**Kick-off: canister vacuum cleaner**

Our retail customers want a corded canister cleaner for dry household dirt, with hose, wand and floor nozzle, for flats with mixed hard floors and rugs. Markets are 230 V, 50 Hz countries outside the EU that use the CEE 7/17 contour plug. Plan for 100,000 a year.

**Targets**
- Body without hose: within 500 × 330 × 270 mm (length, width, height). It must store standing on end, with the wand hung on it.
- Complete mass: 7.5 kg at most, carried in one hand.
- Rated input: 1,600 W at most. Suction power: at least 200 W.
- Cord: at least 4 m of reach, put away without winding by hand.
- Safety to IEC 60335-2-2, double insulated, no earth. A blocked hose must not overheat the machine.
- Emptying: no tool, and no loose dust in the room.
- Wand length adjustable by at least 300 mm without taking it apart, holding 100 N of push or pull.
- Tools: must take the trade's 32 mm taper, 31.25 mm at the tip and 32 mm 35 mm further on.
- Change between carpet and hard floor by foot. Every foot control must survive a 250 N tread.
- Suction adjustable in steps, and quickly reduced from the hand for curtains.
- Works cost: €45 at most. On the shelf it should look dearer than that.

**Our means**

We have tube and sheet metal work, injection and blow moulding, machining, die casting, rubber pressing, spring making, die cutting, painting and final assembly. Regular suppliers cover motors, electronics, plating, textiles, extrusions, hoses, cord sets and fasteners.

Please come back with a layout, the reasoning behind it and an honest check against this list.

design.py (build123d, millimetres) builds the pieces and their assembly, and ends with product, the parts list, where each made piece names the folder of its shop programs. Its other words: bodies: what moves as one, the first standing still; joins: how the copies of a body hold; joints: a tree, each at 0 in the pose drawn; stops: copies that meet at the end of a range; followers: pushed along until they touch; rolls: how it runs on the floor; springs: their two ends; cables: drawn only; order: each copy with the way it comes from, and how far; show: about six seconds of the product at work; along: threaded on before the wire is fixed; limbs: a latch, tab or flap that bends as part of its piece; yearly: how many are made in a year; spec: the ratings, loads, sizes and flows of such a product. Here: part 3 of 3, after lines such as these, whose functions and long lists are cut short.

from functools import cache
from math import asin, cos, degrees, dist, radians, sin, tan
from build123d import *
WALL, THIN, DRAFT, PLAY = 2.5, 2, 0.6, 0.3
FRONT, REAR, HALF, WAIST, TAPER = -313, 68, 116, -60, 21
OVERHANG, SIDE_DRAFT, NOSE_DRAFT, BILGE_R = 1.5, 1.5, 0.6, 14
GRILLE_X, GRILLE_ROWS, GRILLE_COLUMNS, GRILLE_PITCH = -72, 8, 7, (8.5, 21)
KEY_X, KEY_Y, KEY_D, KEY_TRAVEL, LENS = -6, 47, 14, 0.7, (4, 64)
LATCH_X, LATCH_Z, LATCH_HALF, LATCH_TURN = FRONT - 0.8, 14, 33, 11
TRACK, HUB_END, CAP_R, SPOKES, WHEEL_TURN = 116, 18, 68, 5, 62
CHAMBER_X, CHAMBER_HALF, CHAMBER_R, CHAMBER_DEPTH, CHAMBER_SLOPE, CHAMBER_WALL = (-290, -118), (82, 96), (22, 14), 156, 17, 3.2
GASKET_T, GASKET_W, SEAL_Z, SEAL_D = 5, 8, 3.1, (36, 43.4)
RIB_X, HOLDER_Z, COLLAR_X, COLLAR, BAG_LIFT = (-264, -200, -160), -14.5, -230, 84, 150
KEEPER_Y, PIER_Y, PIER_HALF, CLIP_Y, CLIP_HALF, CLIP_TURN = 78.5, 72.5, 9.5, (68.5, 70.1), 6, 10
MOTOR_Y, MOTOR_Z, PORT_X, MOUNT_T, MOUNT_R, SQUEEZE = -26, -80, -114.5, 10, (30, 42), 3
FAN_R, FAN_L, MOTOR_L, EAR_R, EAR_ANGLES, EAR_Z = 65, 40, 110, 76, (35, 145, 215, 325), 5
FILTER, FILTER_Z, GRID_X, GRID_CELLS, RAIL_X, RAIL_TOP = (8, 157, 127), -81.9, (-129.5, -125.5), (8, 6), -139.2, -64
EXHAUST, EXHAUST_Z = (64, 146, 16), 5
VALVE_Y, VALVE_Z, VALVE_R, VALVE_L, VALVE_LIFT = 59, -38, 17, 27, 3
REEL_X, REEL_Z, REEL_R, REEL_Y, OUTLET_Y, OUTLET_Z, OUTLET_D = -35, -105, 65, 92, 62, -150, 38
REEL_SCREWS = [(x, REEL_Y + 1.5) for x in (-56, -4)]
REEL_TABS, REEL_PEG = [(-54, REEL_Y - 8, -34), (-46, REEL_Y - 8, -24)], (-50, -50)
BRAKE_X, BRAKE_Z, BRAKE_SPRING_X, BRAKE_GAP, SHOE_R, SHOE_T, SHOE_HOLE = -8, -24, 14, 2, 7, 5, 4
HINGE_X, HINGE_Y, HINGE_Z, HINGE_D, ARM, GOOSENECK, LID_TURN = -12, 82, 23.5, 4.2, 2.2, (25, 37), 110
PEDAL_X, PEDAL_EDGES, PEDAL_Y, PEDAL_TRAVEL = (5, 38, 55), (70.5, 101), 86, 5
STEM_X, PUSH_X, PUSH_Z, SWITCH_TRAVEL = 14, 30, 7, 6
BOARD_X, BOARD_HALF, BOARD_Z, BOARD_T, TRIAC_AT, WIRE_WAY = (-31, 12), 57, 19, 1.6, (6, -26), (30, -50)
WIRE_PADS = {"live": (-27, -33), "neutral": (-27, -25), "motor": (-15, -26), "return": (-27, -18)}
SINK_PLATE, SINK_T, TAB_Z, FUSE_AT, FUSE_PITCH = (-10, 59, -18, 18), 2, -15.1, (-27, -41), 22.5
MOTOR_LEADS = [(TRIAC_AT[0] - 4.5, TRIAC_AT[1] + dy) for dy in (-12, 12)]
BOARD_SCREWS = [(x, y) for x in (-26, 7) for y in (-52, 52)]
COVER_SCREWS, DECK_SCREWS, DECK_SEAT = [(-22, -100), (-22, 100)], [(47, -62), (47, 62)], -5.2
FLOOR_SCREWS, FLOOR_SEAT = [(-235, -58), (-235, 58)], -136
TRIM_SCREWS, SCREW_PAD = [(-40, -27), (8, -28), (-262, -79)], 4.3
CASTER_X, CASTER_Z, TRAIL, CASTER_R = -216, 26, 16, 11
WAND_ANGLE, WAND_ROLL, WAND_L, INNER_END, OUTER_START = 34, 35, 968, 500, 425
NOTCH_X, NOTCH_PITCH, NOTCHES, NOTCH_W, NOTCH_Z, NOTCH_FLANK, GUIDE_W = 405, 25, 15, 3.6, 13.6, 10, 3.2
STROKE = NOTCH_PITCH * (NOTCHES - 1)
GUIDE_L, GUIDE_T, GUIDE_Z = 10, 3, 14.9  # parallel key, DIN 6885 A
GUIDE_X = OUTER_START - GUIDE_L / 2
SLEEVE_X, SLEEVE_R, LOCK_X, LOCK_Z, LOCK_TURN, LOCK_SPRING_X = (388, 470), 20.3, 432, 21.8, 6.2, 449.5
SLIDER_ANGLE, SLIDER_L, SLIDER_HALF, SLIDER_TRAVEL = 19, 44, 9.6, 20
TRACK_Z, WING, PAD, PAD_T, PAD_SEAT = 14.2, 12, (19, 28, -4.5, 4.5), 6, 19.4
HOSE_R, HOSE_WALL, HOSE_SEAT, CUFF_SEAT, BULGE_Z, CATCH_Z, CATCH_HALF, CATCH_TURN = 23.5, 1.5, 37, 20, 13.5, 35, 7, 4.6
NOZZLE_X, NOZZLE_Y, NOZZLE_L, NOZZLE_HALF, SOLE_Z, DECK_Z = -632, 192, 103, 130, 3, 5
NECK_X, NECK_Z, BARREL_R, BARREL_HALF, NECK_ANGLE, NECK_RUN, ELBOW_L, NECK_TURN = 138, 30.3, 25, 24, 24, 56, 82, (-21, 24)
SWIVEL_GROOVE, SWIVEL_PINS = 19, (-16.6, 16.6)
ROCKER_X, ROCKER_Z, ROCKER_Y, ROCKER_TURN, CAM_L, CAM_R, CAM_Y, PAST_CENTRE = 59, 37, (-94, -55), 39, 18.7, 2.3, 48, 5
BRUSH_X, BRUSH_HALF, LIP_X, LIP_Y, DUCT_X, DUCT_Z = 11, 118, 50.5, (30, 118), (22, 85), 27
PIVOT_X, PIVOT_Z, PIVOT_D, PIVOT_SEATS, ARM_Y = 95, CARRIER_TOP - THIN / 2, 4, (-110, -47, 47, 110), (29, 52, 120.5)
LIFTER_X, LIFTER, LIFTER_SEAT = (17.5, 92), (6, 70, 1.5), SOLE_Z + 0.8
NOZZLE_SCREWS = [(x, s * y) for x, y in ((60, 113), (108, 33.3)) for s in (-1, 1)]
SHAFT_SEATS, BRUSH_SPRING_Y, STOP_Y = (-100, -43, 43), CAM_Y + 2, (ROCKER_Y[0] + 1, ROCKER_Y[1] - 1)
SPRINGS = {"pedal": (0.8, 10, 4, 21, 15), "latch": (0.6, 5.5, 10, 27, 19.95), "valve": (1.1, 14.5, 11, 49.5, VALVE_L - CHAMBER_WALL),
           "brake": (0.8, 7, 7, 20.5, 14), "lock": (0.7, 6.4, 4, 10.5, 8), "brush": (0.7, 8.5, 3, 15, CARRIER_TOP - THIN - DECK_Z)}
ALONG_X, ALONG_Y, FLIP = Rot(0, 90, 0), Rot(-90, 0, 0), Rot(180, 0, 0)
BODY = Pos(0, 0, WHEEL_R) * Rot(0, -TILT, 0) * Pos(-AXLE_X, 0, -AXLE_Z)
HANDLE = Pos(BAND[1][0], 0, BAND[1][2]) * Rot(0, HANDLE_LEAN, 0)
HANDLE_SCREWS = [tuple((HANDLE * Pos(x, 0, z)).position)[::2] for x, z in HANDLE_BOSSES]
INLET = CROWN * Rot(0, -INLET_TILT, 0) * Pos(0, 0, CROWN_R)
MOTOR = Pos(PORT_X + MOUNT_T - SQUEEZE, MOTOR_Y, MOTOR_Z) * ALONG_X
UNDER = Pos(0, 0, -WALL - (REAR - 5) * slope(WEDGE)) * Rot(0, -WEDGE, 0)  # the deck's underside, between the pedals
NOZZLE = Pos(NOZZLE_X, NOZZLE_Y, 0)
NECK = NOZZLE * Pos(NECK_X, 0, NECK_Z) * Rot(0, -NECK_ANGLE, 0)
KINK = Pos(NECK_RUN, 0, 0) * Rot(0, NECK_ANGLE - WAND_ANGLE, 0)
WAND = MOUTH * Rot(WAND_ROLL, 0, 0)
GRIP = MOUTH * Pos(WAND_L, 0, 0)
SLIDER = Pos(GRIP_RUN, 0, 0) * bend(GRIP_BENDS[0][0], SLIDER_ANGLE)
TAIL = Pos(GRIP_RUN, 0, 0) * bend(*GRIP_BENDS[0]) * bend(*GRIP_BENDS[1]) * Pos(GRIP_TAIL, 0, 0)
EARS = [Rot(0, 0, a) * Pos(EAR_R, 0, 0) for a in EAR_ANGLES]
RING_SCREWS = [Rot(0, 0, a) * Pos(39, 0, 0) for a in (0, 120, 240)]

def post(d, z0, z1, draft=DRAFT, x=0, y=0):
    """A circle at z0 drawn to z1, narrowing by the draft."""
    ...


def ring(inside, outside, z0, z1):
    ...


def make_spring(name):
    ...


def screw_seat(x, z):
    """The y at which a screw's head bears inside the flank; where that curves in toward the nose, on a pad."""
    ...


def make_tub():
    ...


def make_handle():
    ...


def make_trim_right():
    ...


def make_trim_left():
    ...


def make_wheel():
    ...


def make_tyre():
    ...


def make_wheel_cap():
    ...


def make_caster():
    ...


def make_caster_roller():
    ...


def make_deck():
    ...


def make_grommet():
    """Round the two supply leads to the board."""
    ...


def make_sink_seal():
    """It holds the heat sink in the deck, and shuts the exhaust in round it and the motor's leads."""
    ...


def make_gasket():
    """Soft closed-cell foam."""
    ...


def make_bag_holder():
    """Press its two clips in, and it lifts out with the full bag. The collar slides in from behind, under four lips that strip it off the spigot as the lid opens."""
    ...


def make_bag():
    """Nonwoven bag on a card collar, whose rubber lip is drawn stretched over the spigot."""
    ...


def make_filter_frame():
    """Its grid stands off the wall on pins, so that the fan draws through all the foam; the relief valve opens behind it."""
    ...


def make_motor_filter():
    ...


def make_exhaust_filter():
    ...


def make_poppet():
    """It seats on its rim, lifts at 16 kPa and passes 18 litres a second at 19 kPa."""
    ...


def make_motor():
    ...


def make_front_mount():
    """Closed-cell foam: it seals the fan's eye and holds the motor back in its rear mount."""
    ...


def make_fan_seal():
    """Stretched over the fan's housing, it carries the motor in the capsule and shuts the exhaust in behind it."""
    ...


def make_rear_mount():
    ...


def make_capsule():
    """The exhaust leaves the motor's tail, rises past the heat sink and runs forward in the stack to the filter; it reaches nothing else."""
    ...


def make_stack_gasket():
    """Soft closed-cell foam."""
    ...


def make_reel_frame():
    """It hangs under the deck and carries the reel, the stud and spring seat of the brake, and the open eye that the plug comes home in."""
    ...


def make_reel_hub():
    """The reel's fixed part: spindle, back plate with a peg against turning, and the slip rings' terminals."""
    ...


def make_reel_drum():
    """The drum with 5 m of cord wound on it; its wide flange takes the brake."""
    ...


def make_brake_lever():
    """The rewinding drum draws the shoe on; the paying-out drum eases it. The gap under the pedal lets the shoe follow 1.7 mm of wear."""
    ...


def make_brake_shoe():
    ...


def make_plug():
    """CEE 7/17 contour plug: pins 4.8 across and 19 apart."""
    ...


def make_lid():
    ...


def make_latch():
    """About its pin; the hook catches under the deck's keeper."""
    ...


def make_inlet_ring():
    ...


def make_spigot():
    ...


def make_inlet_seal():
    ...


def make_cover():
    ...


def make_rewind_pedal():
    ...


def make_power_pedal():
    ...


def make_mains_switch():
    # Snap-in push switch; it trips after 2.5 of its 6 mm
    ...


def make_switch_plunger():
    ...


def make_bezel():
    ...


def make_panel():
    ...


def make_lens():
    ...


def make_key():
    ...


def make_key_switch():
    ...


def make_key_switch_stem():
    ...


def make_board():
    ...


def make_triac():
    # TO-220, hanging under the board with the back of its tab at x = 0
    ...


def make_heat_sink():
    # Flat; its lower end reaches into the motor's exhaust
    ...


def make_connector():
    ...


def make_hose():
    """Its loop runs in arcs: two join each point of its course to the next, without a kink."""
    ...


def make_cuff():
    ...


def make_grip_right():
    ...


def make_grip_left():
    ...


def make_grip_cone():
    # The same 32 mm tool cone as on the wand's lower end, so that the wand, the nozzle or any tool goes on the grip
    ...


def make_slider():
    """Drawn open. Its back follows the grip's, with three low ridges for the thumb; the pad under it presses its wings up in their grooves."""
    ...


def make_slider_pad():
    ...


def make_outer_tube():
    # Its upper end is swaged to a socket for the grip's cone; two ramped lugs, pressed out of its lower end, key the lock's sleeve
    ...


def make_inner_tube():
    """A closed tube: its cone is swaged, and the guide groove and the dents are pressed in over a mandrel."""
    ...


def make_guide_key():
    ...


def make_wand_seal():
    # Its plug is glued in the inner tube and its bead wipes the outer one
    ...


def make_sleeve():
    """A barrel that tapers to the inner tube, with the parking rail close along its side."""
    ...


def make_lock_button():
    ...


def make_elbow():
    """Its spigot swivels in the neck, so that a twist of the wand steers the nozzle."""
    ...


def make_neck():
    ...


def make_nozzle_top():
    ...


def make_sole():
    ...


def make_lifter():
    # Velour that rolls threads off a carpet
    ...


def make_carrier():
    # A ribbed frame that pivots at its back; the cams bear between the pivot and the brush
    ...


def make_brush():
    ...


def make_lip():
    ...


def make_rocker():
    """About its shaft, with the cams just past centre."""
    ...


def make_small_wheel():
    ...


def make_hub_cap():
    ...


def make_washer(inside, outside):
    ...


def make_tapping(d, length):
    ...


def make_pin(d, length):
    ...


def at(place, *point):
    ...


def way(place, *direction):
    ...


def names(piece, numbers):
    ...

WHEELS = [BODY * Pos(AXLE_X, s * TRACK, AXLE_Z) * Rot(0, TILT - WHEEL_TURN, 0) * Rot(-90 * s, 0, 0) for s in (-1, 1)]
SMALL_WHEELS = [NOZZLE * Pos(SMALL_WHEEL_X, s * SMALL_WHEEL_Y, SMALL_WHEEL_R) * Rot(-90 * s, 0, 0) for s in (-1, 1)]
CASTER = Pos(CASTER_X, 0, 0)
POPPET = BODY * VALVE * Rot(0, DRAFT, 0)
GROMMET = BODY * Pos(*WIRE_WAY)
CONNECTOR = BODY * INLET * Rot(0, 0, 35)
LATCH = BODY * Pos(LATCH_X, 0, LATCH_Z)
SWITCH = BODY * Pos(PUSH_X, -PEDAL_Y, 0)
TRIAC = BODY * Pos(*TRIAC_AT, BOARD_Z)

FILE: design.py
SINK = TRIAC * Pos(0, 0, TAB_Z) * ALONG_X
PLUG = Pos(115, 95, 18.2) * ALONG_X
KEYS = [BODY * Pos(KEY_X, s * KEY_Y, 0) for s in (-1, 1)]
ON_BOARD = Pos(0, 0, BOARD_Z + BOARD_T)
ROCKER = NOZZLE * Pos(ROCKER_X, 0, ROCKER_Z)
TRIM_SEATS, HANDLE_SEATS = ([BODY * Pos(x, s * screw_seat(x, z), z) * Rot(s * (90 - (SIDE_DRAFT if x > WAIST else DRAFT)), 0, 0) for s in (-1, 1) for x, z in screws]
                            for screws in (TRIM_SCREWS, HANDLE_SCREWS))

if __name__ == "__main__":
    small, medium, large = make_tapping(2.9, 9.5), make_tapping(3.5, 13), make_tapping(4.2, 16)
    washer, wheel_washer = make_washer(4.3, 16), make_washer(4.3, 25)
    wheel, tyre, cap, small_wheel, key, lip = make_wheel(), make_tyre(), make_wheel_cap(), make_small_wheel(), make_key(), make_lip()
    assembly = Compound(children=[
        BODY * make_tub(),  # Tub-1
        BODY * HANDLE * make_handle(),  # Handle-1
        BODY * make_trim_left(),  # Left trim-1
        BODY * make_trim_right(),  # Right trim-1
        *[w * wheel for w in WHEELS],  # Wheel
        *[w * tyre for w in WHEELS],  # Tyre
        *[w * cap for w in WHEELS],  # Wheel cap
        *[w * Pos(0, 0, HUB_END + PLAY) * wheel_washer for w in WHEELS],  # Wheel washer
        *[w * Pos(0, 0, HUB_END + PLAY + 1) * large for w in WHEELS],  # Wheel screw
        CASTER * make_caster(),  # Caster-1
        CASTER * Pos(TRAIL, 0, CASTER_R) * ALONG_Y * make_caster_roller(),  # Caster roller-1
        CASTER * Pos(TRAIL, -11, CASTER_R) * ALONG_Y * make_pin(3, 22),  # Caster pin-1
        CASTER * Pos(0, 0, CASTER_Z + WALL + PLAY) * washer,  # Washer-1
        CASTER * Pos(0, 0, CASTER_Z + WALL + PLAY + 1) * medium,  # Pivot screw-1
        *[seat * medium for seat in HANDLE_SEATS],  # Handle screw
        *[seat * small for seat in TRIM_SEATS],  # Trim screw
        BODY * make_deck(),  # Deck-1

        *[BODY * Pos(x, y, FLOOR_SEAT) * FLIP * medium for x, y in FLOOR_SCREWS],  # Floor screw
        *[BODY * Pos(x, y, DECK_SEAT) * FLIP * medium for x, y in DECK_SCREWS],  # Deck screw
        GROMMET * make_grommet(),  # Grommet-1
        BODY * make_sink_seal(),  # Sink seal-1
        BODY * make_gasket(),  # Lid gasket-1
        BODY * make_bag_holder(),  # Bag holder-1
        *[BODY * Pos(COLLAR_X, y) * washer for y in (-KEEPER_Y, KEEPER_Y)],  # Keeper washer
        *[BODY * Pos(COLLAR_X, y, 1) * medium for y in (-KEEPER_Y, KEEPER_Y)],  # Keeper screw
        BODY * make_bag(),  # Dust bag-1
        BODY * make_filter_frame(),  # Filter frame-1
        BODY * Pos(GRID_X[0] - FILTER[0], 0, FILTER_Z) * ALONG_X * make_motor_filter(),  # Motor filter-1
        BODY * Pos(GRILLE_X, 0, EXHAUST_Z) * make_exhaust_filter(),  # Exhaust filter-1
        POPPET * make_poppet(),  # Relief valve-1
        POPPET * Pos(0, 0, CHAMBER_WALL) * make_spring("valve"),  # Valve spring-1
        POPPET * Pos(0, 0, VALVE_L) * washer,  # Washer-2
        POPPET * Pos(0, 0, VALVE_L + 1) * medium,  # Pivot screw-2
        BODY * MOTOR * make_motor(),  # Fan motor-1
        BODY * MOTOR * Pos(0, 0, SQUEEZE - MOUNT_T) * make_front_mount(),  # Front mount-1
        BODY * MOTOR * make_fan_seal(),  # Fan seal-1
        BODY * MOTOR * make_rear_mount(),  # Rear mount-1
        BODY * MOTOR * make_capsule(),  # Motor capsule-1
        *[BODY * MOTOR * ear * Pos(0, 0, EAR_Z + WALL) * medium for ear in EARS],  # Capsule screw
        BODY * UNDER * Pos(0, 0, -GASKET_T) * make_stack_gasket(),  # Stack gasket-1
        BODY * make_reel_frame(),  # Reel frame-1
        *[BODY * Pos(x, y) * medium for x, y in REEL_SCREWS],  # Reel screw
        BODY * make_reel_hub(),  # Reel hub-1
        BODY * Pos(REEL_X, REEL_Y + 3, REEL_Z) * ALONG_Y * medium,  # Hub screw-1
        BODY * Pos(REEL_X, 0, REEL_Z) * ALONG_Y * make_reel_drum(),  # Reel drum-1
        BODY * make_brake_lever(),  # Brake lever-1
        BODY * Pos(REEL_X, 79.3, REEL_Z + REEL_R + SHOE_R - 0.3) * ALONG_Y * make_brake_shoe(),  # Brake shoe-1

        BODY * Pos(BRAKE_X, 78, BRAKE_Z) * ALONG_Y * ring(4.9, 11.5, 0, 1.3),  # Brake clip-1
        BODY * Pos(BRAKE_SPRING_X, PEDAL_Y, -42) * make_spring("brake"),  # Brake spring-1
        PLUG * make_plug(),  # Plug-1
        BODY * make_lid(),  # Lid-1
        LATCH * make_latch(),  # Latch-1
        *[LATCH * Pos(0, y, 0) * ALONG_Y * make_pin(2.5, 8) for y in (-LATCH_HALF, LATCH_HALF - 8)],  # Latch pin
        LATCH * Pos(-3.2, 0, 6.5) * ALONG_X * make_spring("latch"),  # Latch spring-1
        BODY * INLET * make_inlet_ring(),  # Inlet ring-1
        BODY * INLET * make_spigot(),  # Spigot-1
        BODY * INLET * Pos(0, 0, -24) * make_inlet_seal(),  # Inlet seal-1
        *[BODY * INLET * place * Pos(0, 0, -6.8) * FLIP * small for place in RING_SCREWS],  # Ring screw
        BODY * make_cover(),  # Rear cover-1
        *[BODY * Pos(x, y, -WALL) * FLIP * small for x, y in COVER_SCREWS],  # Cover screw
        BODY * make_power_pedal(),  # Power pedal-1
        BODY * make_rewind_pedal(),  # Rewind pedal-1
        *[BODY * Pos(STEM_X, y, 0) * make_spring("pedal") for y in (-PEDAL_Y, PEDAL_Y)],  # Pedal spring
        SWITCH * make_mains_switch(),  # Mains switch-1
        SWITCH * make_switch_plunger(),  # Switch plunger-1
        BODY * make_bezel(),  # Bezel-1
        BODY * make_panel(),  # Panel-1
        BODY * make_lens(),  # Lens-1
        *[k * key for k in KEYS],  # Key
        *[k * ON_BOARD * make_key_switch() for k in KEYS],  # Key switch
        *[k * ON_BOARD * make_key_switch_stem() for k in KEYS],  # Key switch stem
        BODY * Pos(0, 0, BOARD_Z) * make_board(),  # Control board-1
        *[BODY * Pos(x, y) * ON_BOARD * small for x, y in BOARD_SCREWS],  # Board screw
        TRIAC * make_triac(),  # Triac-1
        SINK * make_heat_sink(),  # Heat sink-1
        SINK * Pos(0, 0, -1.3) * FLIP * (post(3, 0, -8, 0) + post(5.6, 0, 2.4, 0)),  # Triac screw-1
        SINK * Pos(0, 0, SINK_T) * (extrude(RegularPolygon(2.75, 6, major_radius=False), 2.4) + post(5.2, 2, 4, 0) - post(3, 0, 5, 0)),  # Triac nut-1
        CONNECTOR * make_connector(),  # Hose connector-1
        make_hose(),  # Hose-1
        GRIP * TAIL * ALONG_X * make_cuff(),  # Cuff-1
        GRIP * make_grip_left(),  # Left grip-1
        GRIP * make_grip_right(),  # Right grip-1
        GRIP * ALONG_X * make_grip_cone(),  # Grip cone-1
        GRIP * SLIDER * make_slider(),  # Air slider-1
        GRIP * SLIDER * Pos(0, 0, PAD_SEAT - PAD_T) * make_slider_pad(),  # Slider pad-1
        WAND * ALONG_X * make_outer_tube(),  # Outer tube-1
        WAND * make_inner_tube(),  # Inner tube-1
        WAND * Pos(INNER_END, 0, 0) * ALONG_X * make_wand_seal(),  # Wand seal-1
        WAND * make_sleeve(),  # Lock sleeve-1
        WAND * make_lock_button(),  # Lock button-1
        WAND * Pos(LOCK_X, -11, LOCK_Z) * ALONG_Y * make_pin(2.5, 22),  # Lock pin-1
        WAND * Pos(GUIDE_X, 0, GUIDE_Z) * make_guide_key(),  # Guide key-1
        WAND * Pos(LOCK_SPRING_X, 0, 21) * make_spring("lock"),  # Lock spring-1
        NECK * KINK * make_elbow(),  # Elbow-1
        NECK * make_neck(),  # Neck-1
        *[NECK * Pos(NECK_RUN - SWIVEL_GROOVE, -10, z) * ALONG_Y * make_pin(2.5, 20) for z in SWIVEL_PINS],  # Swivel pin
        NOZZLE * make_nozzle_top(),  # Nozzle top-1
        NOZZLE * make_sole(),  # Sole-1
        *[NOZZLE * Pos(x, y, NECK_Z - WALL) * FLIP * medium for x, y in NOZZLE_SCREWS],  # Sole screw
        *[NOZZLE * Pos(x, 0, LIFTER_SEAT - LIFTER[2]) * make_lifter() for x in LIFTER_X],  # Thread lifter
        NOZZLE * make_carrier(),  # Brush carrier-1
        NOZZLE * Pos(BRUSH_X, 0, 0) * make_brush(),  # Brush strip-1
        *[NOZZLE * Pos(LIP_X, y, 0) * Rot(0, -90, 0) * lip for y in (-LIP_Y[1], LIP_Y[0])],  # Rear lip
        *[NOZZLE * Pos(ROCKER_X + 1, y, DECK_Z) * make_spring("brush") for y in (-BRUSH_SPRING_Y, BRUSH_SPRING_Y)],  # Brush spring
        ROCKER * make_rocker(),  # Rocker pedal-1
        *[w * small_wheel for w in SMALL_WHEELS],  # Nozzle wheel
        *[w * make_hub_cap() for w in SMALL_WHEELS],  # Hub cap
        *[w * Pos(0, 0, 13.3) * washer for w in SMALL_WHEELS],  # Washer
        *[w * Pos(0, 0, 14.3) * medium for w in SMALL_WHEELS],  # Pivot screw
    ])

BLACK, GREY, SILVER, HOUSING = "black plastic", "#3c3c3e plastic", "#c9cbce paint", "ABS V0"
MADE = {
    "Tub": (HOUSING, BLACK), "Deck": (HOUSING, BLACK), "Lid": (HOUSING, BLACK), "Rear cover": (HOUSING, BLACK),
    "Handle": ("ABS", SILVER), "Left trim": ("ABS", SILVER), "Right trim": ("ABS", SILVER), "Wheel cap": ("ABS", SILVER), "Latch": ("ABS", SILVER), "Bezel": ("ABS", SILVER),
    "Wheel": ("PP", BLACK), "Tyre": ("TPE", "black rubber"), "Caster": ("acetal (POM)", BLACK), "Caster roller": ("PP", GREY),
    "Lid gasket": ("foam", "grey foam"), "Bag holder": ("PP", GREY), "Filter frame": ("PP", GREY), "Motor filter": ("foam", "white foam"), "Relief valve": ("acetal (POM)", "white plastic"),
    "Front mount": ("foam", "grey foam"), "Rear mount": ("rubber EPDM", "black rubber"), "Motor capsule": ("PA6-GF30 V0", GREY),
    "Fan seal": ("rubber EPDM", "black rubber"), "Sink seal": ("rubber EPDM", "black rubber"), "Stack gasket": ("foam", "grey foam"),
    "Reel frame": (HOUSING, GREY), "Brake lever": ("PA6-GF30", GREY), "Brake shoe": ("rubber NR", "black rubber"),
    "Inlet ring": ("ABS", "chrome"), "Spigot": ("ABS", GREY), "Inlet seal": ("foam", "grey foam"),
    "Power pedal": (HOUSING, BLACK), "Rewind pedal": (HOUSING, BLACK), "Panel": ("PC", "#28282a plastic"), "Lens": ("PC", "#e4e4e4 plastic"), "Key": (HOUSING, "#f0623c plastic"),
    "Control board": ("FR4", "green"), "Heat sink": ("aluminium 1050-H14", "aluminium"),
    "Hose connector": ("ABS", BLACK), "Cuff": ("ABS", GREY), "Left grip": ("ABS", GREY), "Right grip": ("ABS", GREY), "Grip cone": ("ABS", GREY),
    "Air slider": ("ABS", BLACK), "Slider pad": ("felt", "dark grey fabric"),
    "Outer tube": ("stainless steel 304", "stainless steel"), "Inner tube": ("stainless steel 304", "stainless steel"), "Wand seal": ("rubber NBR", "black rubber"),
    "Lock sleeve": ("ABS", BLACK), "Lock button": ("ABS", "chrome"),
    "Elbow": ("ABS", GREY), "Neck": ("ABS", GREY), "Nozzle top": ("ABS", GREY), "Sole": ("ABS", GREY), "Brush carrier": ("ABS", GREY), "Rear lip": ("rubber NBR", "black rubber"),
    "Rocker pedal": ("PA6-GF30", GREY), "Nozzle wheel": ("PP", BLACK), "Hub cap": ("PP", BLACK), "Thread lifter": ("felt", "dark red fabric"),
    **{f"{name.capitalize()} spring": ("spring steel", "zinc steel") for name in SPRINGS},
}
MOTOR_UNIT = "through-flow vacuum fan motor 230 V 1400 W with thermal cut-out"
REEL_UNIT = "spring cord reel with slip rings and cord clamp, 250 V 10 A"
SWITCH_UNIT, KEY_UNIT = "latching push switch 250 V 10 A", "tactile switch 4.7 x 3.5 x 2.5, travel 0.7"
BOUGHT = {
    **{f"{name} screw": {"bought": "TAPPING 2.9x9.5"} for name in ("Trim", "Ring", "Cover", "Board")},
    **{f"{name} screw": {"bought": "TAPPING 3.5x13"} for name in ("Handle", "Pivot", "Floor", "Deck", "Keeper", "Capsule", "Reel", "Hub", "Sole")},
    "Wheel screw": {"bought": "TAPPING 4.2x16"}, "Triac screw": {"bought": "ISO7045 M3x8"}, "Triac nut": {"bought": "ISO10511 M3"},
    "Brake clip": {"bought": "push-on retaining washer for a 5 shaft", "material": "spring steel", "finish": "blackened steel"},
    **{name: {"bought": kind, "material": "steel", "finish": "zinc steel"} for name, kind in (
        ("Caster pin", "axle pin 3 x 22, knurled at one end"), ("Latch pin", "grooved pin ISO 8741 2.5 x 8"), ("Lock pin", "centre-grooved pin ISO 8742 2.5 x 22"),
        ("Swivel pin", "axle pin 2.5 x 20, knurled at one end"), ("Guide key", "parallel key DIN 6885 A 3 x 3 x 10"))},
    "Grommet": {"bought": "push-in rubber grommet, bore 6.4, for a 9.5 hole in 2.9", "material": "rubber EPDM", "finish": "black rubber"},
    **dict.fromkeys(("Washer", "Keeper washer"), {"bought": "wide washer 4.3 x 16 x 1", "material": "steel", "finish": "zinc steel"}),
    "Wheel washer": {"bought": "wide washer 4.3 x 25 x 1", "material": "steel", "finish": "zinc steel"},
    "Fan motor": {"bought": MOTOR_UNIT, "material": "steel", "finish": "zinc steel", "grams": 1400},
    "Reel hub": {"bought": REEL_UNIT, "material": "PP", "finish": GREY, "grams": 45},
    "Reel drum": {"bought": REEL_UNIT, "material": "PP", "finish": BLACK, "grams": 400},
    "Plug": {"bought": "moulded plug CEE 7/17 250 V 16 A on 5 m of H05VVH2-F 2 x 1 cord", "material": "PVC", "finish": BLACK, "grams": 35},
    "Mains switch": {"bought": SWITCH_UNIT, "material": "PA6", "finish": BLACK}, "Switch plunger": {"bought": SWITCH_UNIT, "material": "PA6", "finish": "white plastic"},
    "Key switch": {"bought": KEY_UNIT, "material": "PA6", "finish": BLACK}, "Key switch stem": {"bought": KEY_UNIT, "material": "PA6", "finish": BLACK},
    "Triac": {"bought": "insulated snubberless triac BTA16-600CW TO-220, 16 A", "material": "epoxy", "finish": BLACK, "grams": 2},
    "Dust bag": {"bought": "nonwoven filter dust bag with card collar and self-closing flap", "material": "felt", "finish": "white fabric", "grams": 35},
    "Exhaust filter": {"bought": "pleated exhaust filter 146 x 64 x 16", "material": "felt", "finish": "dark grey fabric", "grams": 30},
    "Hose": {"bought": "braided suction hose 47 mm x 1.8 m", "material": "PVC", "finish": "#1e1e20 plastic", "grams": 380, "flexible": True},
    "Brush strip": {"bought": "strip brush 236 x 3 x 14", "material": "PA6", "finish": BLACK, "grams": 8},
}

UP, BACK, SIDE = way(BODY, 0, 0, 1), way(BODY, 1, 0, 0), [0, 1, 0]
OUT, ALONG, LOCK_UP, LOCK_SIDE = way(BODY * INLET, 0, 0, 1), way(WAND, 1, 0, 0), way(WAND, 0, 0, 1), way(WAND, 0, 1, 0)
ABOVE, LIFTED = [0, 0, 1], {"hose": 200}
BRUSH_TURN = degrees(asin(CAM_L * (cos(radians(PAST_CENTRE)) - cos(radians(ROCKER_TURN - PAST_CENTRE))) / (PIVOT_X - ROCKER_X + CAM_L * sin(radians(ROCKER_TURN - PAST_CENTRE)))))
CATCHES, CLIPS = {"front catch": -1, "rear catch": 1}, {"left clip": -1, "right clip": 1}


def against(v):
    return [-c for c in v]


def joint(name, kind, on, point, axis, travel=None, **more):
    return {"name": name, "type": kind, "on": on, "moves": name, "at": point, "axis": axis, **({"range": travel} if travel else {}), **more}


def coil(copy, kind, place, foot, head):
    return {"copy": copy, "from": [foot, at(place)], "to": [head, at(place, 0, 0, SPRINGS[kind][4])]}


def put(copies, direction=None, travel=40):
    return {"put": [copies] if isinstance(copies, str) else copies, **({"from": direction, "travel": travel} if direction else {})}


def group(name, direction, travel, *steps):
    return [{"group": name, "steps": list(steps)}, put(f"@{name}", direction, travel)]


def wire(colour, start, leaves, *bends, end):
    """A lead inside the body that ends upward, on a terminal or a pad of the board."""
    points, ways = [Vector(p) for p in (start, *bends, end)], [leaves]
    for a, b, c in zip(points, points[1:], points[2:]):
        rises = (b.X, b.Y) in ((a.X, a.Y), (c.X, c.Y))
        ways.append(ABOVE if rises else (c - a).normalized())
    return {"d": 2.2, "finish": f"{colour} plastic", "through": [["frame", at(BODY, *p), way(BODY, *d)] for p, d in zip(points, [*ways, ABOVE])]}


def rise(x, y):
    """Straight up through the deck."""
    return (x, y, -7), (x, y, 3)


def pad(name):
    return *WIRE_PADS[name], BOARD_Z


product = {
    "name": "Canister vacuum cleaner",
    "yearly": 100000,
    "pieces": {**{name: {"folder": name.lower().replace(" ", "_"), "material": material, "finish": finish} for name, (material, finish) in MADE.items()}, **BOUGHT},
    "bodies": {
        "frame": ["Tub-1"],
        **{f"{side} wheel": [f"Wheel-{n}", f"Tyre-{n}", f"Wheel cap-{n}"] for n, side in ((1, "left"), (2, "right"))},
        "caster": ["Caster-1", "Caster pin-1", "Washer-1", "Pivot screw-1"], "roller": ["Caster roller-1"],
        "valve": ["Relief valve-1", "Washer-2", "Pivot screw-2"], "reel": ["Reel drum-1"], "brake": ["Brake lever-1", "Brake shoe-1"], "bag": ["Bag holder-1", "Dust bag-1"],
        "lid": ["Lid-1", *names("Latch pin", (1, 2)), "Latch spring-1", "Inlet ring-1", "Spigot-1", "Inlet seal-1", *names("Ring screw", (1, 2, 3))], "latch": ["Latch-1"],
        "power": ["Power pedal-1"], "plunger": ["Switch plunger-1"], "rewind": ["Rewind pedal-1"],
        "more": ["Key-1", "Key switch stem-1"], "less": ["Key-2", "Key switch stem-2"],
        "hose": ["Hose connector-1", "Hose-1", "Cuff-1", "Left grip-1", "Right grip-1", "Grip cone-1", "Outer tube-1", "Lock sleeve-1", "Lock pin-1", "Guide key-1", "Lock spring-1"],
        "slider": ["Air slider-1", "Slider pad-1"], "lock": ["Lock button-1"], "telescope": ["Inner tube-1", "Wand seal-1", "Elbow-1"], "swivel": ["Neck-1", *names("Swivel pin", (1, 2))],
        "nozzle": ["Nozzle top-1", "Sole-1", *names("Sole screw", (1, 2, 3, 4)), *names("Washer", (3, 4)), *names("Pivot screw", (3, 4)), *names("Brush spring", (1, 2)),
                   *names("Thread lifter", (1, 2))],
        "rocker": ["Rocker pedal-1"], "brush": ["Brush carrier-1", "Brush strip-1", *names("Rear lip", (1, 2))],
        **{f"{side} nozzle wheel": [f"Nozzle wheel-{n}", f"Hub cap-{n}"] for n, side in ((1, "left"), (2, "right"))},
    },
    "joins": [
        *(j for n in (1, 2) for j in ([f"Tyre-{n}", f"Wheel-{n}", "overmould"], [f"Wheel cap-{n}", f"Wheel-{n}", "snap"], [f"Hub cap-{n}", f"Nozzle wheel-{n}", "snap"],
                                      [f"Key switch-{n}", "Control board-1", "solder"], [f"Rear lip-{n}", "Brush carrier-1", "press"], [f"Latch pin-{n}", "Lid-1", "press"],
                                      [f"Swivel pin-{n}", "Neck-1", "press"], [f"Thread lifter-{n}", "Sole-1", "glue"])),
        ["Caster pin-1", "Caster-1", "press"], ["Lid gasket-1", "Deck-1", "glue"], ["Stack gasket-1", "Deck-1", "glue"], ["Dust bag-1", "Bag holder-1", "rests"],
        ["Filter frame-1", "Deck-1", "rests"], ["Fan seal-1", "Fan motor-1", "press"], ["Sink seal-1", "Deck-1", "snap"], ["Heat sink-1", "Sink seal-1", "press"],
        ["Exhaust filter-1", "Deck-1", "press"], ["Motor filter-1", "Filter frame-1", "press"], ["Brake shoe-1", "Brake lever-1", "press"], ["Brake clip-1", "Reel frame-1", "press"],
        ["Mains switch-1", "Deck-1", "snap"],
        ["Grommet-1", "Deck-1", "snap"], ["Spigot-1", "Lid-1", "glue"], ["Inlet seal-1", "Spigot-1", "press"], ["Triac-1", "Control board-1", "solder"],
        ["Panel-1", "Rear cover-1", "glue"], ["Bezel-1", "Rear cover-1", "glue"], ["Lens-1", "Rear cover-1", "glue"],
        ["Hose-1", "Hose connector-1", "glue"], ["Hose-1", "Cuff-1", "glue"], ["Left grip-1", "Right grip-1", "weld"],
        # The tool cones are wedged in by hand and twist out again
        ["Grip cone-1", "Outer tube-1", "press"], ["Inner tube-1", "Elbow-1", "press"],
        ["Grip cone-1", "Left grip-1", "glue"], ["Grip cone-1", "Right grip-1", "glue"],
        ["Lock pin-1", "Lock sleeve-1", "press"], ["Slider pad-1", "Air slider-1", "glue"], ["Wand seal-1", "Inner tube-1", "glue"],
        ["Outer tube-1", "Lock sleeve-1", "snap"], ["Brush strip-1", "Brush carrier-1", "glue"],
    ],
    "joints": [
        *(joint(f"{side} wheel", "hinge", "frame", at(w), SIDE) for side, w in zip(("left", "right"), WHEELS)),
        joint("caster", "hinge", "frame", at(CASTER, 0, 0, CASTER_Z), ABOVE), joint("roller", "hinge", "caster", at(CASTER, TRAIL, 0, CASTER_R), SIDE),
        joint("valve", "slide", "frame", at(POPPET), way(POPPET, 0, 0, -1), [0, VALVE_LIFT]),
        joint("rewind", "slide", "frame", at(BODY, STEM_X, PEDAL_Y, 0), against(UP), [0, PEDAL_TRAVEL]),
        joint("brake", "hinge", "frame", at(BODY, BRAKE_X, PEDAL_Y, BRAKE_Z), SIDE, [0, 4.7]),
        # The cord pulls out against the brake's drag, about 17 turns; only the rewind needs the pedal
        joint("reel", "hinge", "frame", at(BODY, REEL_X, 70, REEL_Z), SIDE, holds_by=["Brake shoe-1", "Reel drum-1"], after={"rewind": PEDAL_TRAVEL}),
        joint("power", "slide", "frame", at(BODY, STEM_X, -PEDAL_Y, 0), against(UP), [0, PEDAL_TRAVEL]),
        joint("plunger", "slide", "frame", at(SWITCH), against(UP), [0, SWITCH_TRAVEL]),  # one press latches the contacts on, the next off
        *(joint(name, "slide", "frame", at(k, 0, 0, 28), against(UP), [0, KEY_TRAVEL], holds_by=[f"Key switch-{n}", f"Key switch stem-{n}"]) for n, name, k in zip((1, 2), ("more", "less"), KEYS)),
        joint("lid", "hinge", "frame", at(BODY, HINGE_X, 0, HINGE_Z), SIDE, [0, LID_TURN], after={"latch": LATCH_TURN}, holds_by="hand", lifted=True),
        joint("latch", "hinge", "lid", at(LATCH), SIDE, [0, LATCH_TURN]),
        # With the lid open, the holder lifts out by its two clips and brings the bag with it
        joint("bag", "slide", "frame", at(BODY, COLLAR_X, 0, HOLDER_Z), UP, [0, BAG_LIFT], comes_out=True, holds_by="hand", lifted=True,
              after={"latch": LATCH_TURN, "lid": LID_TURN, **dict.fromkeys(CLIPS, CLIP_TURN)}),
        joint("hose", "slide", "lid", at(BODY * INLET, 0, 0, -12), OUT, [0, LIFTED["hose"]], comes_out=True, after=dict.fromkeys(CATCHES, CATCH_TURN), holds_by="hand"),

        joint("slider", "slide", "hose", at(GRIP * SLIDER, 0, 0, TRACK_Z + 1), way(GRIP * SLIDER, -1, 0, 0), [0, SLIDER_TRAVEL], holds_by=["Slider pad-1", "Left grip-1"]),
        joint("lock", "hinge", "hose", at(WAND, LOCK_X, 0, LOCK_Z), LOCK_SIDE, [0, LOCK_TURN]),
        joint("telescope", "slide", "hose", at(WAND, NOTCH_X, 0, 0), ALONG, [0, STROKE], after={"lock": LOCK_TURN, **LIFTED}, holds_by=["Lock button-1", "Inner tube-1"]),
        joint("swivel", "hinge", "telescope", at(NECK, NECK_RUN, 0, 0), way(NECK, 1, 0, 0), after=LIFTED, holds_by="hand"),
        joint("nozzle", "hinge", "swivel", at(NECK), against(SIDE), list(NECK_TURN), after=LIFTED, holds_by="hand"),
        joint("rocker", "hinge", "nozzle", at(ROCKER), SIDE, [0, ROCKER_TURN], holds_by=["Rocker pedal-1", "Brush carrier-1"]),
        joint("brush", "hinge", "nozzle", at(NOZZLE, PIVOT_X, 0, PIVOT_Z), SIDE, [-0.1, BRUSH_TURN + 0.1]),
        *(joint(f"{side} nozzle wheel", "hinge", "nozzle", at(w), SIDE) for side, w in zip(("left", "right"), SMALL_WHEELS)),
    ],
    "limbs": [{"name": name, "of": "Hose connector-1", "box": [[min(s * 33, s * 24.5), -CATCH_HALF - 0.5, 0], [max(s * 33, s * 24.5), CATCH_HALF + 0.5, CATCH_Z - 2]],
               "at": at(CONNECTOR, s * 27.2, 0, CATCH_Z - 2), "axis": way(CONNECTOR, 0, s, 0), "range": [0, CATCH_TURN]} for name, s in CATCHES.items()]
           + [{"name": name, "of": "Bag holder-1", "box": [[COLLAR_X - CLIP_HALF - 1, s * sum(CLIP_Y) / 2 - 4, HOLDER_Z + WALL + 0.1], [COLLAR_X + CLIP_HALF + 1, s * sum(CLIP_Y) / 2 + 4, 13]],
               "at": at(BODY, COLLAR_X, s * sum(CLIP_Y) / 2, HOLDER_Z + WALL), "axis": way(BODY, s, 0, 0), "range": [0, CLIP_TURN]} for name, s in CLIPS.items()],
    "followers": [{"joint": "brake", "between": ["Brake lever-1", "Rewind pedal-1"], "toward": -1}, {"joint": "plunger", "between": ["Switch plunger-1", "Power pedal-1"], "toward": -1},
                  {"joint": "brush", "between": ["Brush carrier-1", "Rocker pedal-1"], "toward": 1}],
    "stops": [{"joint": name, "at": value, "between": [f"{a}-1", f"{b}-1"]} for name, value, a, b in (
        ("lid", LID_TURN, "Lid", "Rear cover"), ("latch", LATCH_TURN, "Latch", "Lid"), ("lock", LOCK_TURN, "Lock button", "Lock sleeve"),
        ("telescope", 0, "Inner tube", "Guide key"), ("telescope", STROKE, "Inner tube", "Guide key"),
        ("rocker", 0, "Rocker pedal", "Sole"), ("rocker", ROCKER_TURN, "Rocker pedal", "Sole"), ("nozzle", NECK_TURN[0], "Neck", "Nozzle top"), ("nozzle", NECK_TURN[1], "Neck", "Sole"))],
    "springs": [
        coil("Valve spring-1", "valve", POPPET * Pos(0, 0, CHAMBER_WALL), "frame", "valve"), coil("Brake spring-1", "brake", BODY * Pos(BRAKE_SPRING_X, PEDAL_Y, -42), "frame", "brake"),
        coil("Latch spring-1", "latch", LATCH * Pos(-3.2, 0, 6.5) * ALONG_X, "latch", "lid"), coil("Lock spring-1", "lock", WAND * Pos(LOCK_SPRING_X, 0, 21), "hose", "lock"),
        *(coil(f"Pedal spring-{n}", "pedal", BODY * Pos(STEM_X, s * PEDAL_Y, 0), "frame", pedal) for n, s, pedal in ((1, -1, "power"), (2, 1, "rewind"))),
        *(coil(f"Brush spring-{n}", "brush", NOZZLE * Pos(ROCKER_X + 1, s * BRUSH_SPRING_Y, DECK_Z), "nozzle", "brush") for n, s in ((1, -1), (2, 1))),
    ],
    "rolls": {"along": [1, 0, 0], "wheels": [["left wheel", "Tyre-1"], ["right wheel", "Tyre-2"], ["roller", "Caster roller-1"],
                                             ["left nozzle wheel", "Nozzle wheel-1"], ["right nozzle wheel", "Nozzle wheel-2"]]},
    "cables": [
        {"d": 6, "finish": "black rubber", "through": [["frame", at(BODY, REEL_X + 12, OUTLET_Y, REEL_Z - 56), BACK], ["frame", at(BODY, 36, OUTLET_Y, OUTLET_Z), BACK], ["frame", at(PLUG, 0, 0, -8), [1, 0, 0]]]},
        wire("brown", REEL_TABS[0], (0, -1, 0), (-44, 66, -26), (8, 32, -18), (21.5, -1, -18), (21.5, -51, -18), (24, -68, -36), end=(PUSH_X, 4 - PEDAL_Y, -29)),
        wire("brown", (PUSH_X, -4 - PEDAL_Y, -29), (0, 0, -1), (36, -80, -40), (33, -58, -26), *rise(WIRE_WAY[0], WIRE_WAY[1] - 1.5), (18, -60, 5), (-2, -60, 3), (-20, -42, 3), end=pad("live")),
        wire("blue", REEL_TABS[1], (0, -1, 0), (-38, 66, -20), (6, 30, -15), (19, -1, -18), (26, -36, -20), *rise(WIRE_WAY[0], WIRE_WAY[1] + 1.5), (20, -57, 8), (-1, -57, 5), (-18, -36, 3), end=pad("neutral")),
        wire("black", at(MOTOR, 0, -30, 104), (1, 0, 0), (1, -56, -66), (1.5, -44, -36), *rise(*MOTOR_LEADS[0]), (-8, -31, 6), end=pad("motor")),
        wire("blue", at(MOTOR, 0, 30, 104), (1, 0, 0), (1, 4, -66), (1.5, -8, -36), *rise(*MOTOR_LEADS[1]), (-16, -18, 4), end=pad("return")),
    ],
    "spec": {"volts": 230, "watts": 1400, "grams": 6400,
             "loads": [{"on": "Handle-1", "newtons": 70, "way": ABOVE}, {"in": "Deck-1", "bar": 0.25}, *({"joint": pedal, "newtons": 250} for pedal in ("power", "rewind", "rocker"))],  # the 0.25 bar is suction
             "flows": [{"of": "air", "bar": 0.25, "in": at(NOZZLE, 70, 0, 14), "out": at(BODY * INLET, 0, 0, -66), "bore": 25}]},
    "order": [
        put("Tub-1"), put("Handle-1", against(BACK), 70), *(put(f"Handle screw-{n}", way(seat, 0, 0, 1), 15) for n, seat in enumerate(HANDLE_SEATS, 1)),
        put("Left trim-1", against(SIDE), 60), put("Right trim-1", SIDE, 60), *(put(f"Trim screw-{n}", way(seat, 0, 0, 1), 15) for n, seat in enumerate(TRIM_SEATS, 1)),
        *group("caster", against(ABOVE), 40, put("Caster-1"), put("Caster roller-1", against(ABOVE)), put("Caster pin-1", SIDE)), put("Washer-1", ABOVE), put("Pivot screw-1", ABOVE),
        *(step for n, side in ((1, against(SIDE)), (2, SIDE)) for step in (
            *group(f"wheel {n}", side, 40, put(f"Wheel-{n}"), put(f"Tyre-{n}", side)), put(f"Wheel washer-{n}", side), put(f"Wheel screw-{n}", side), put(f"Wheel cap-{n}", side))),
        # All that is wired hangs on the deck, and is connected and tried in the open; the four screws under the tub let it out again
        *group("chassis", UP, 220, put("Deck-1"), put("Relief valve-1", way(POPPET, 0, 0, -1), 35), *(put(c, way(POPPET, 0, 0, 1), 30) for c in ("Valve spring-1", "Washer-2", "Pivot screw-2")),
               put("Front mount-1", BACK, 15), put(["Stack gasket-1", "Sink seal-1"], against(UP), 15),
               {"group": "motor", "steps": [put("Fan motor-1"), put(["Fan seal-1", "Rear mount-1"], BACK, 90), put("Motor capsule-1", BACK, 130)]},
               {"put": ["@motor"], "path": [way(BODY, 14, 0, -1), way(BODY, 0, 0, -170)]},
               put(names("Capsule screw", (1, 2, 3, 4)), BACK, 15), put(["Mains switch-1", "Switch plunger-1"], UP), put("Grommet-1", UP, 15), put("Lid gasket-1", UP),
               *group("reel", against(UP), 60, put("Reel frame-1"), put(["Reel hub-1", "Reel drum-1"], against(SIDE), 60), put("Hub screw-1", SIDE, 15), put("Brake spring-1", UP, 6),
                      *group("brake", against(SIDE), 30, put("Brake lever-1"), put("Brake shoe-1", against(SIDE))), put("Brake clip-1", against(SIDE), 15)),
               put(names("Reel screw", (1, 2)), UP),
               *group("triac", UP, 80, put("Heat sink-1"), put("Triac-1", against(BACK)), put("Triac screw-1", against(BACK)), put("Triac nut-1", BACK)),  # soldered once the board is down
               *group("board", UP, 40, put("Control board-1"), *(put([f"Key switch-{n}", f"Key switch stem-{n}"], UP) for n in (1, 2))), put(names("Board screw", (1, 2, 3, 4)), UP),
               {"group": "filter", "steps": [put("Filter frame-1"), put("Motor filter-1", against(BACK))]},
               {"put": ["@filter"], "path": [way(BODY, 0.5, 0, 86), way(BODY, -5, 0, 0), way(BODY, 0, 0, 80)]}, put("Exhaust filter-1", UP),
               put(names("Keeper washer", (1, 2)), UP, 15), put(names("Keeper screw", (1, 2)), UP, 15), *group("bag", UP, BAG_LIFT, put("Bag holder-1"), put("Dust bag-1", BACK, 120)),
               *group("lid", UP, 80, put("Lid-1"), put("Inlet ring-1", UP), put("Spigot-1", against(OUT)), put(names("Ring screw", (1, 2, 3)), against(OUT)), put("Inlet seal-1", OUT, 50)),
               put("Latch spring-1", against(BACK), 25), put("Latch-1", against(BACK), 10), put("Latch pin-1", against(SIDE), 15), put("Latch pin-2", SIDE, 15),
               put(names("Pedal spring", (1, 2)), UP), put(["Power pedal-1", "Rewind pedal-1"], UP), put(names("Key", (1, 2)), UP),
               *group("cover", UP, 50, put("Rear cover-1"), put("Lens-1", against(UP)), put("Panel-1", UP), put("Bezel-1", UP)), put(names("Cover screw", (1, 2)), against(UP))),
        put("Plug-1", BACK),  # it comes on the reel's cord, and is passed out through the tub as the chassis goes in
        put(names("Deck screw", (1, 2)), against(UP), 130), put(names("Floor screw", (1, 2)), against(UP)),
        *group("tools", OUT, 60,
               put("Right grip-1"), put(["Cuff-1", "Grip cone-1"], against(SIDE)), *group("slider", against(SIDE), 40, put("Air slider-1"), put("Slider pad-1", way(GRIP * SLIDER, 0, 0, -1))), put("Left grip-1", against(SIDE)),
               put("Hose-1", way(GRIP * TAIL, 1, 0, 0), 30), put("Hose connector-1", against(OUT), 30),
               *group("wand", against(ALONG), 45, put("Inner tube-1"), put("Wand seal-1", ALONG), put("Guide key-1", LOCK_UP), put("Lock sleeve-1", against(ALONG), 520), put("Outer tube-1", ALONG, 100),
                      put("Lock spring-1", LOCK_UP), put("Lock button-1", LOCK_UP), put("Lock pin-1", LOCK_SIDE)),
               *group("nozzle", against(ALONG), 40, put("Sole-1"), put(names("Thread lifter", (1, 2)), against(ABOVE)), put("Neck-1", ABOVE, 60), put(names("Brush spring", (1, 2)), ABOVE),
                      *group("brush", ABOVE, 50, put("Brush carrier-1"), put(["Brush strip-1", *names("Rear lip", (1, 2))], against(ABOVE))),
                      put("Rocker pedal-1", ABOVE), put("Nozzle top-1", ABOVE, 70), put(names("Sole screw", (1, 2, 3, 4)), against(ABOVE), 50), put("Elbow-1", way(NECK, 1, 0, 0)), put(names("Swivel pin", (1, 2)), SIDE),
                      *(put(c, side) for n, side in ((1, against(SIDE)), (2, SIDE)) for c in (f"Nozzle wheel-{n}", f"Washer-{n + 2}", f"Pivot screw-{n + 2}", f"Hub cap-{n}")))),
    ],
    "show": [{"move": {"power": PEDAL_TRAVEL}, "seconds": 0.5}, {"light": True, "move": {"power": 0}, "seconds": 0.5}, {"move": {"roll": -300}, "seconds": 1.5},
             {"move": {"rocker": ROCKER_TURN, "slider": SLIDER_TRAVEL}, "seconds": 1}, {"move": {"roll": 0}, "seconds": 1.5}, {"move": {"rocker": 0, "slider": 0}, "seconds": 1}],
}
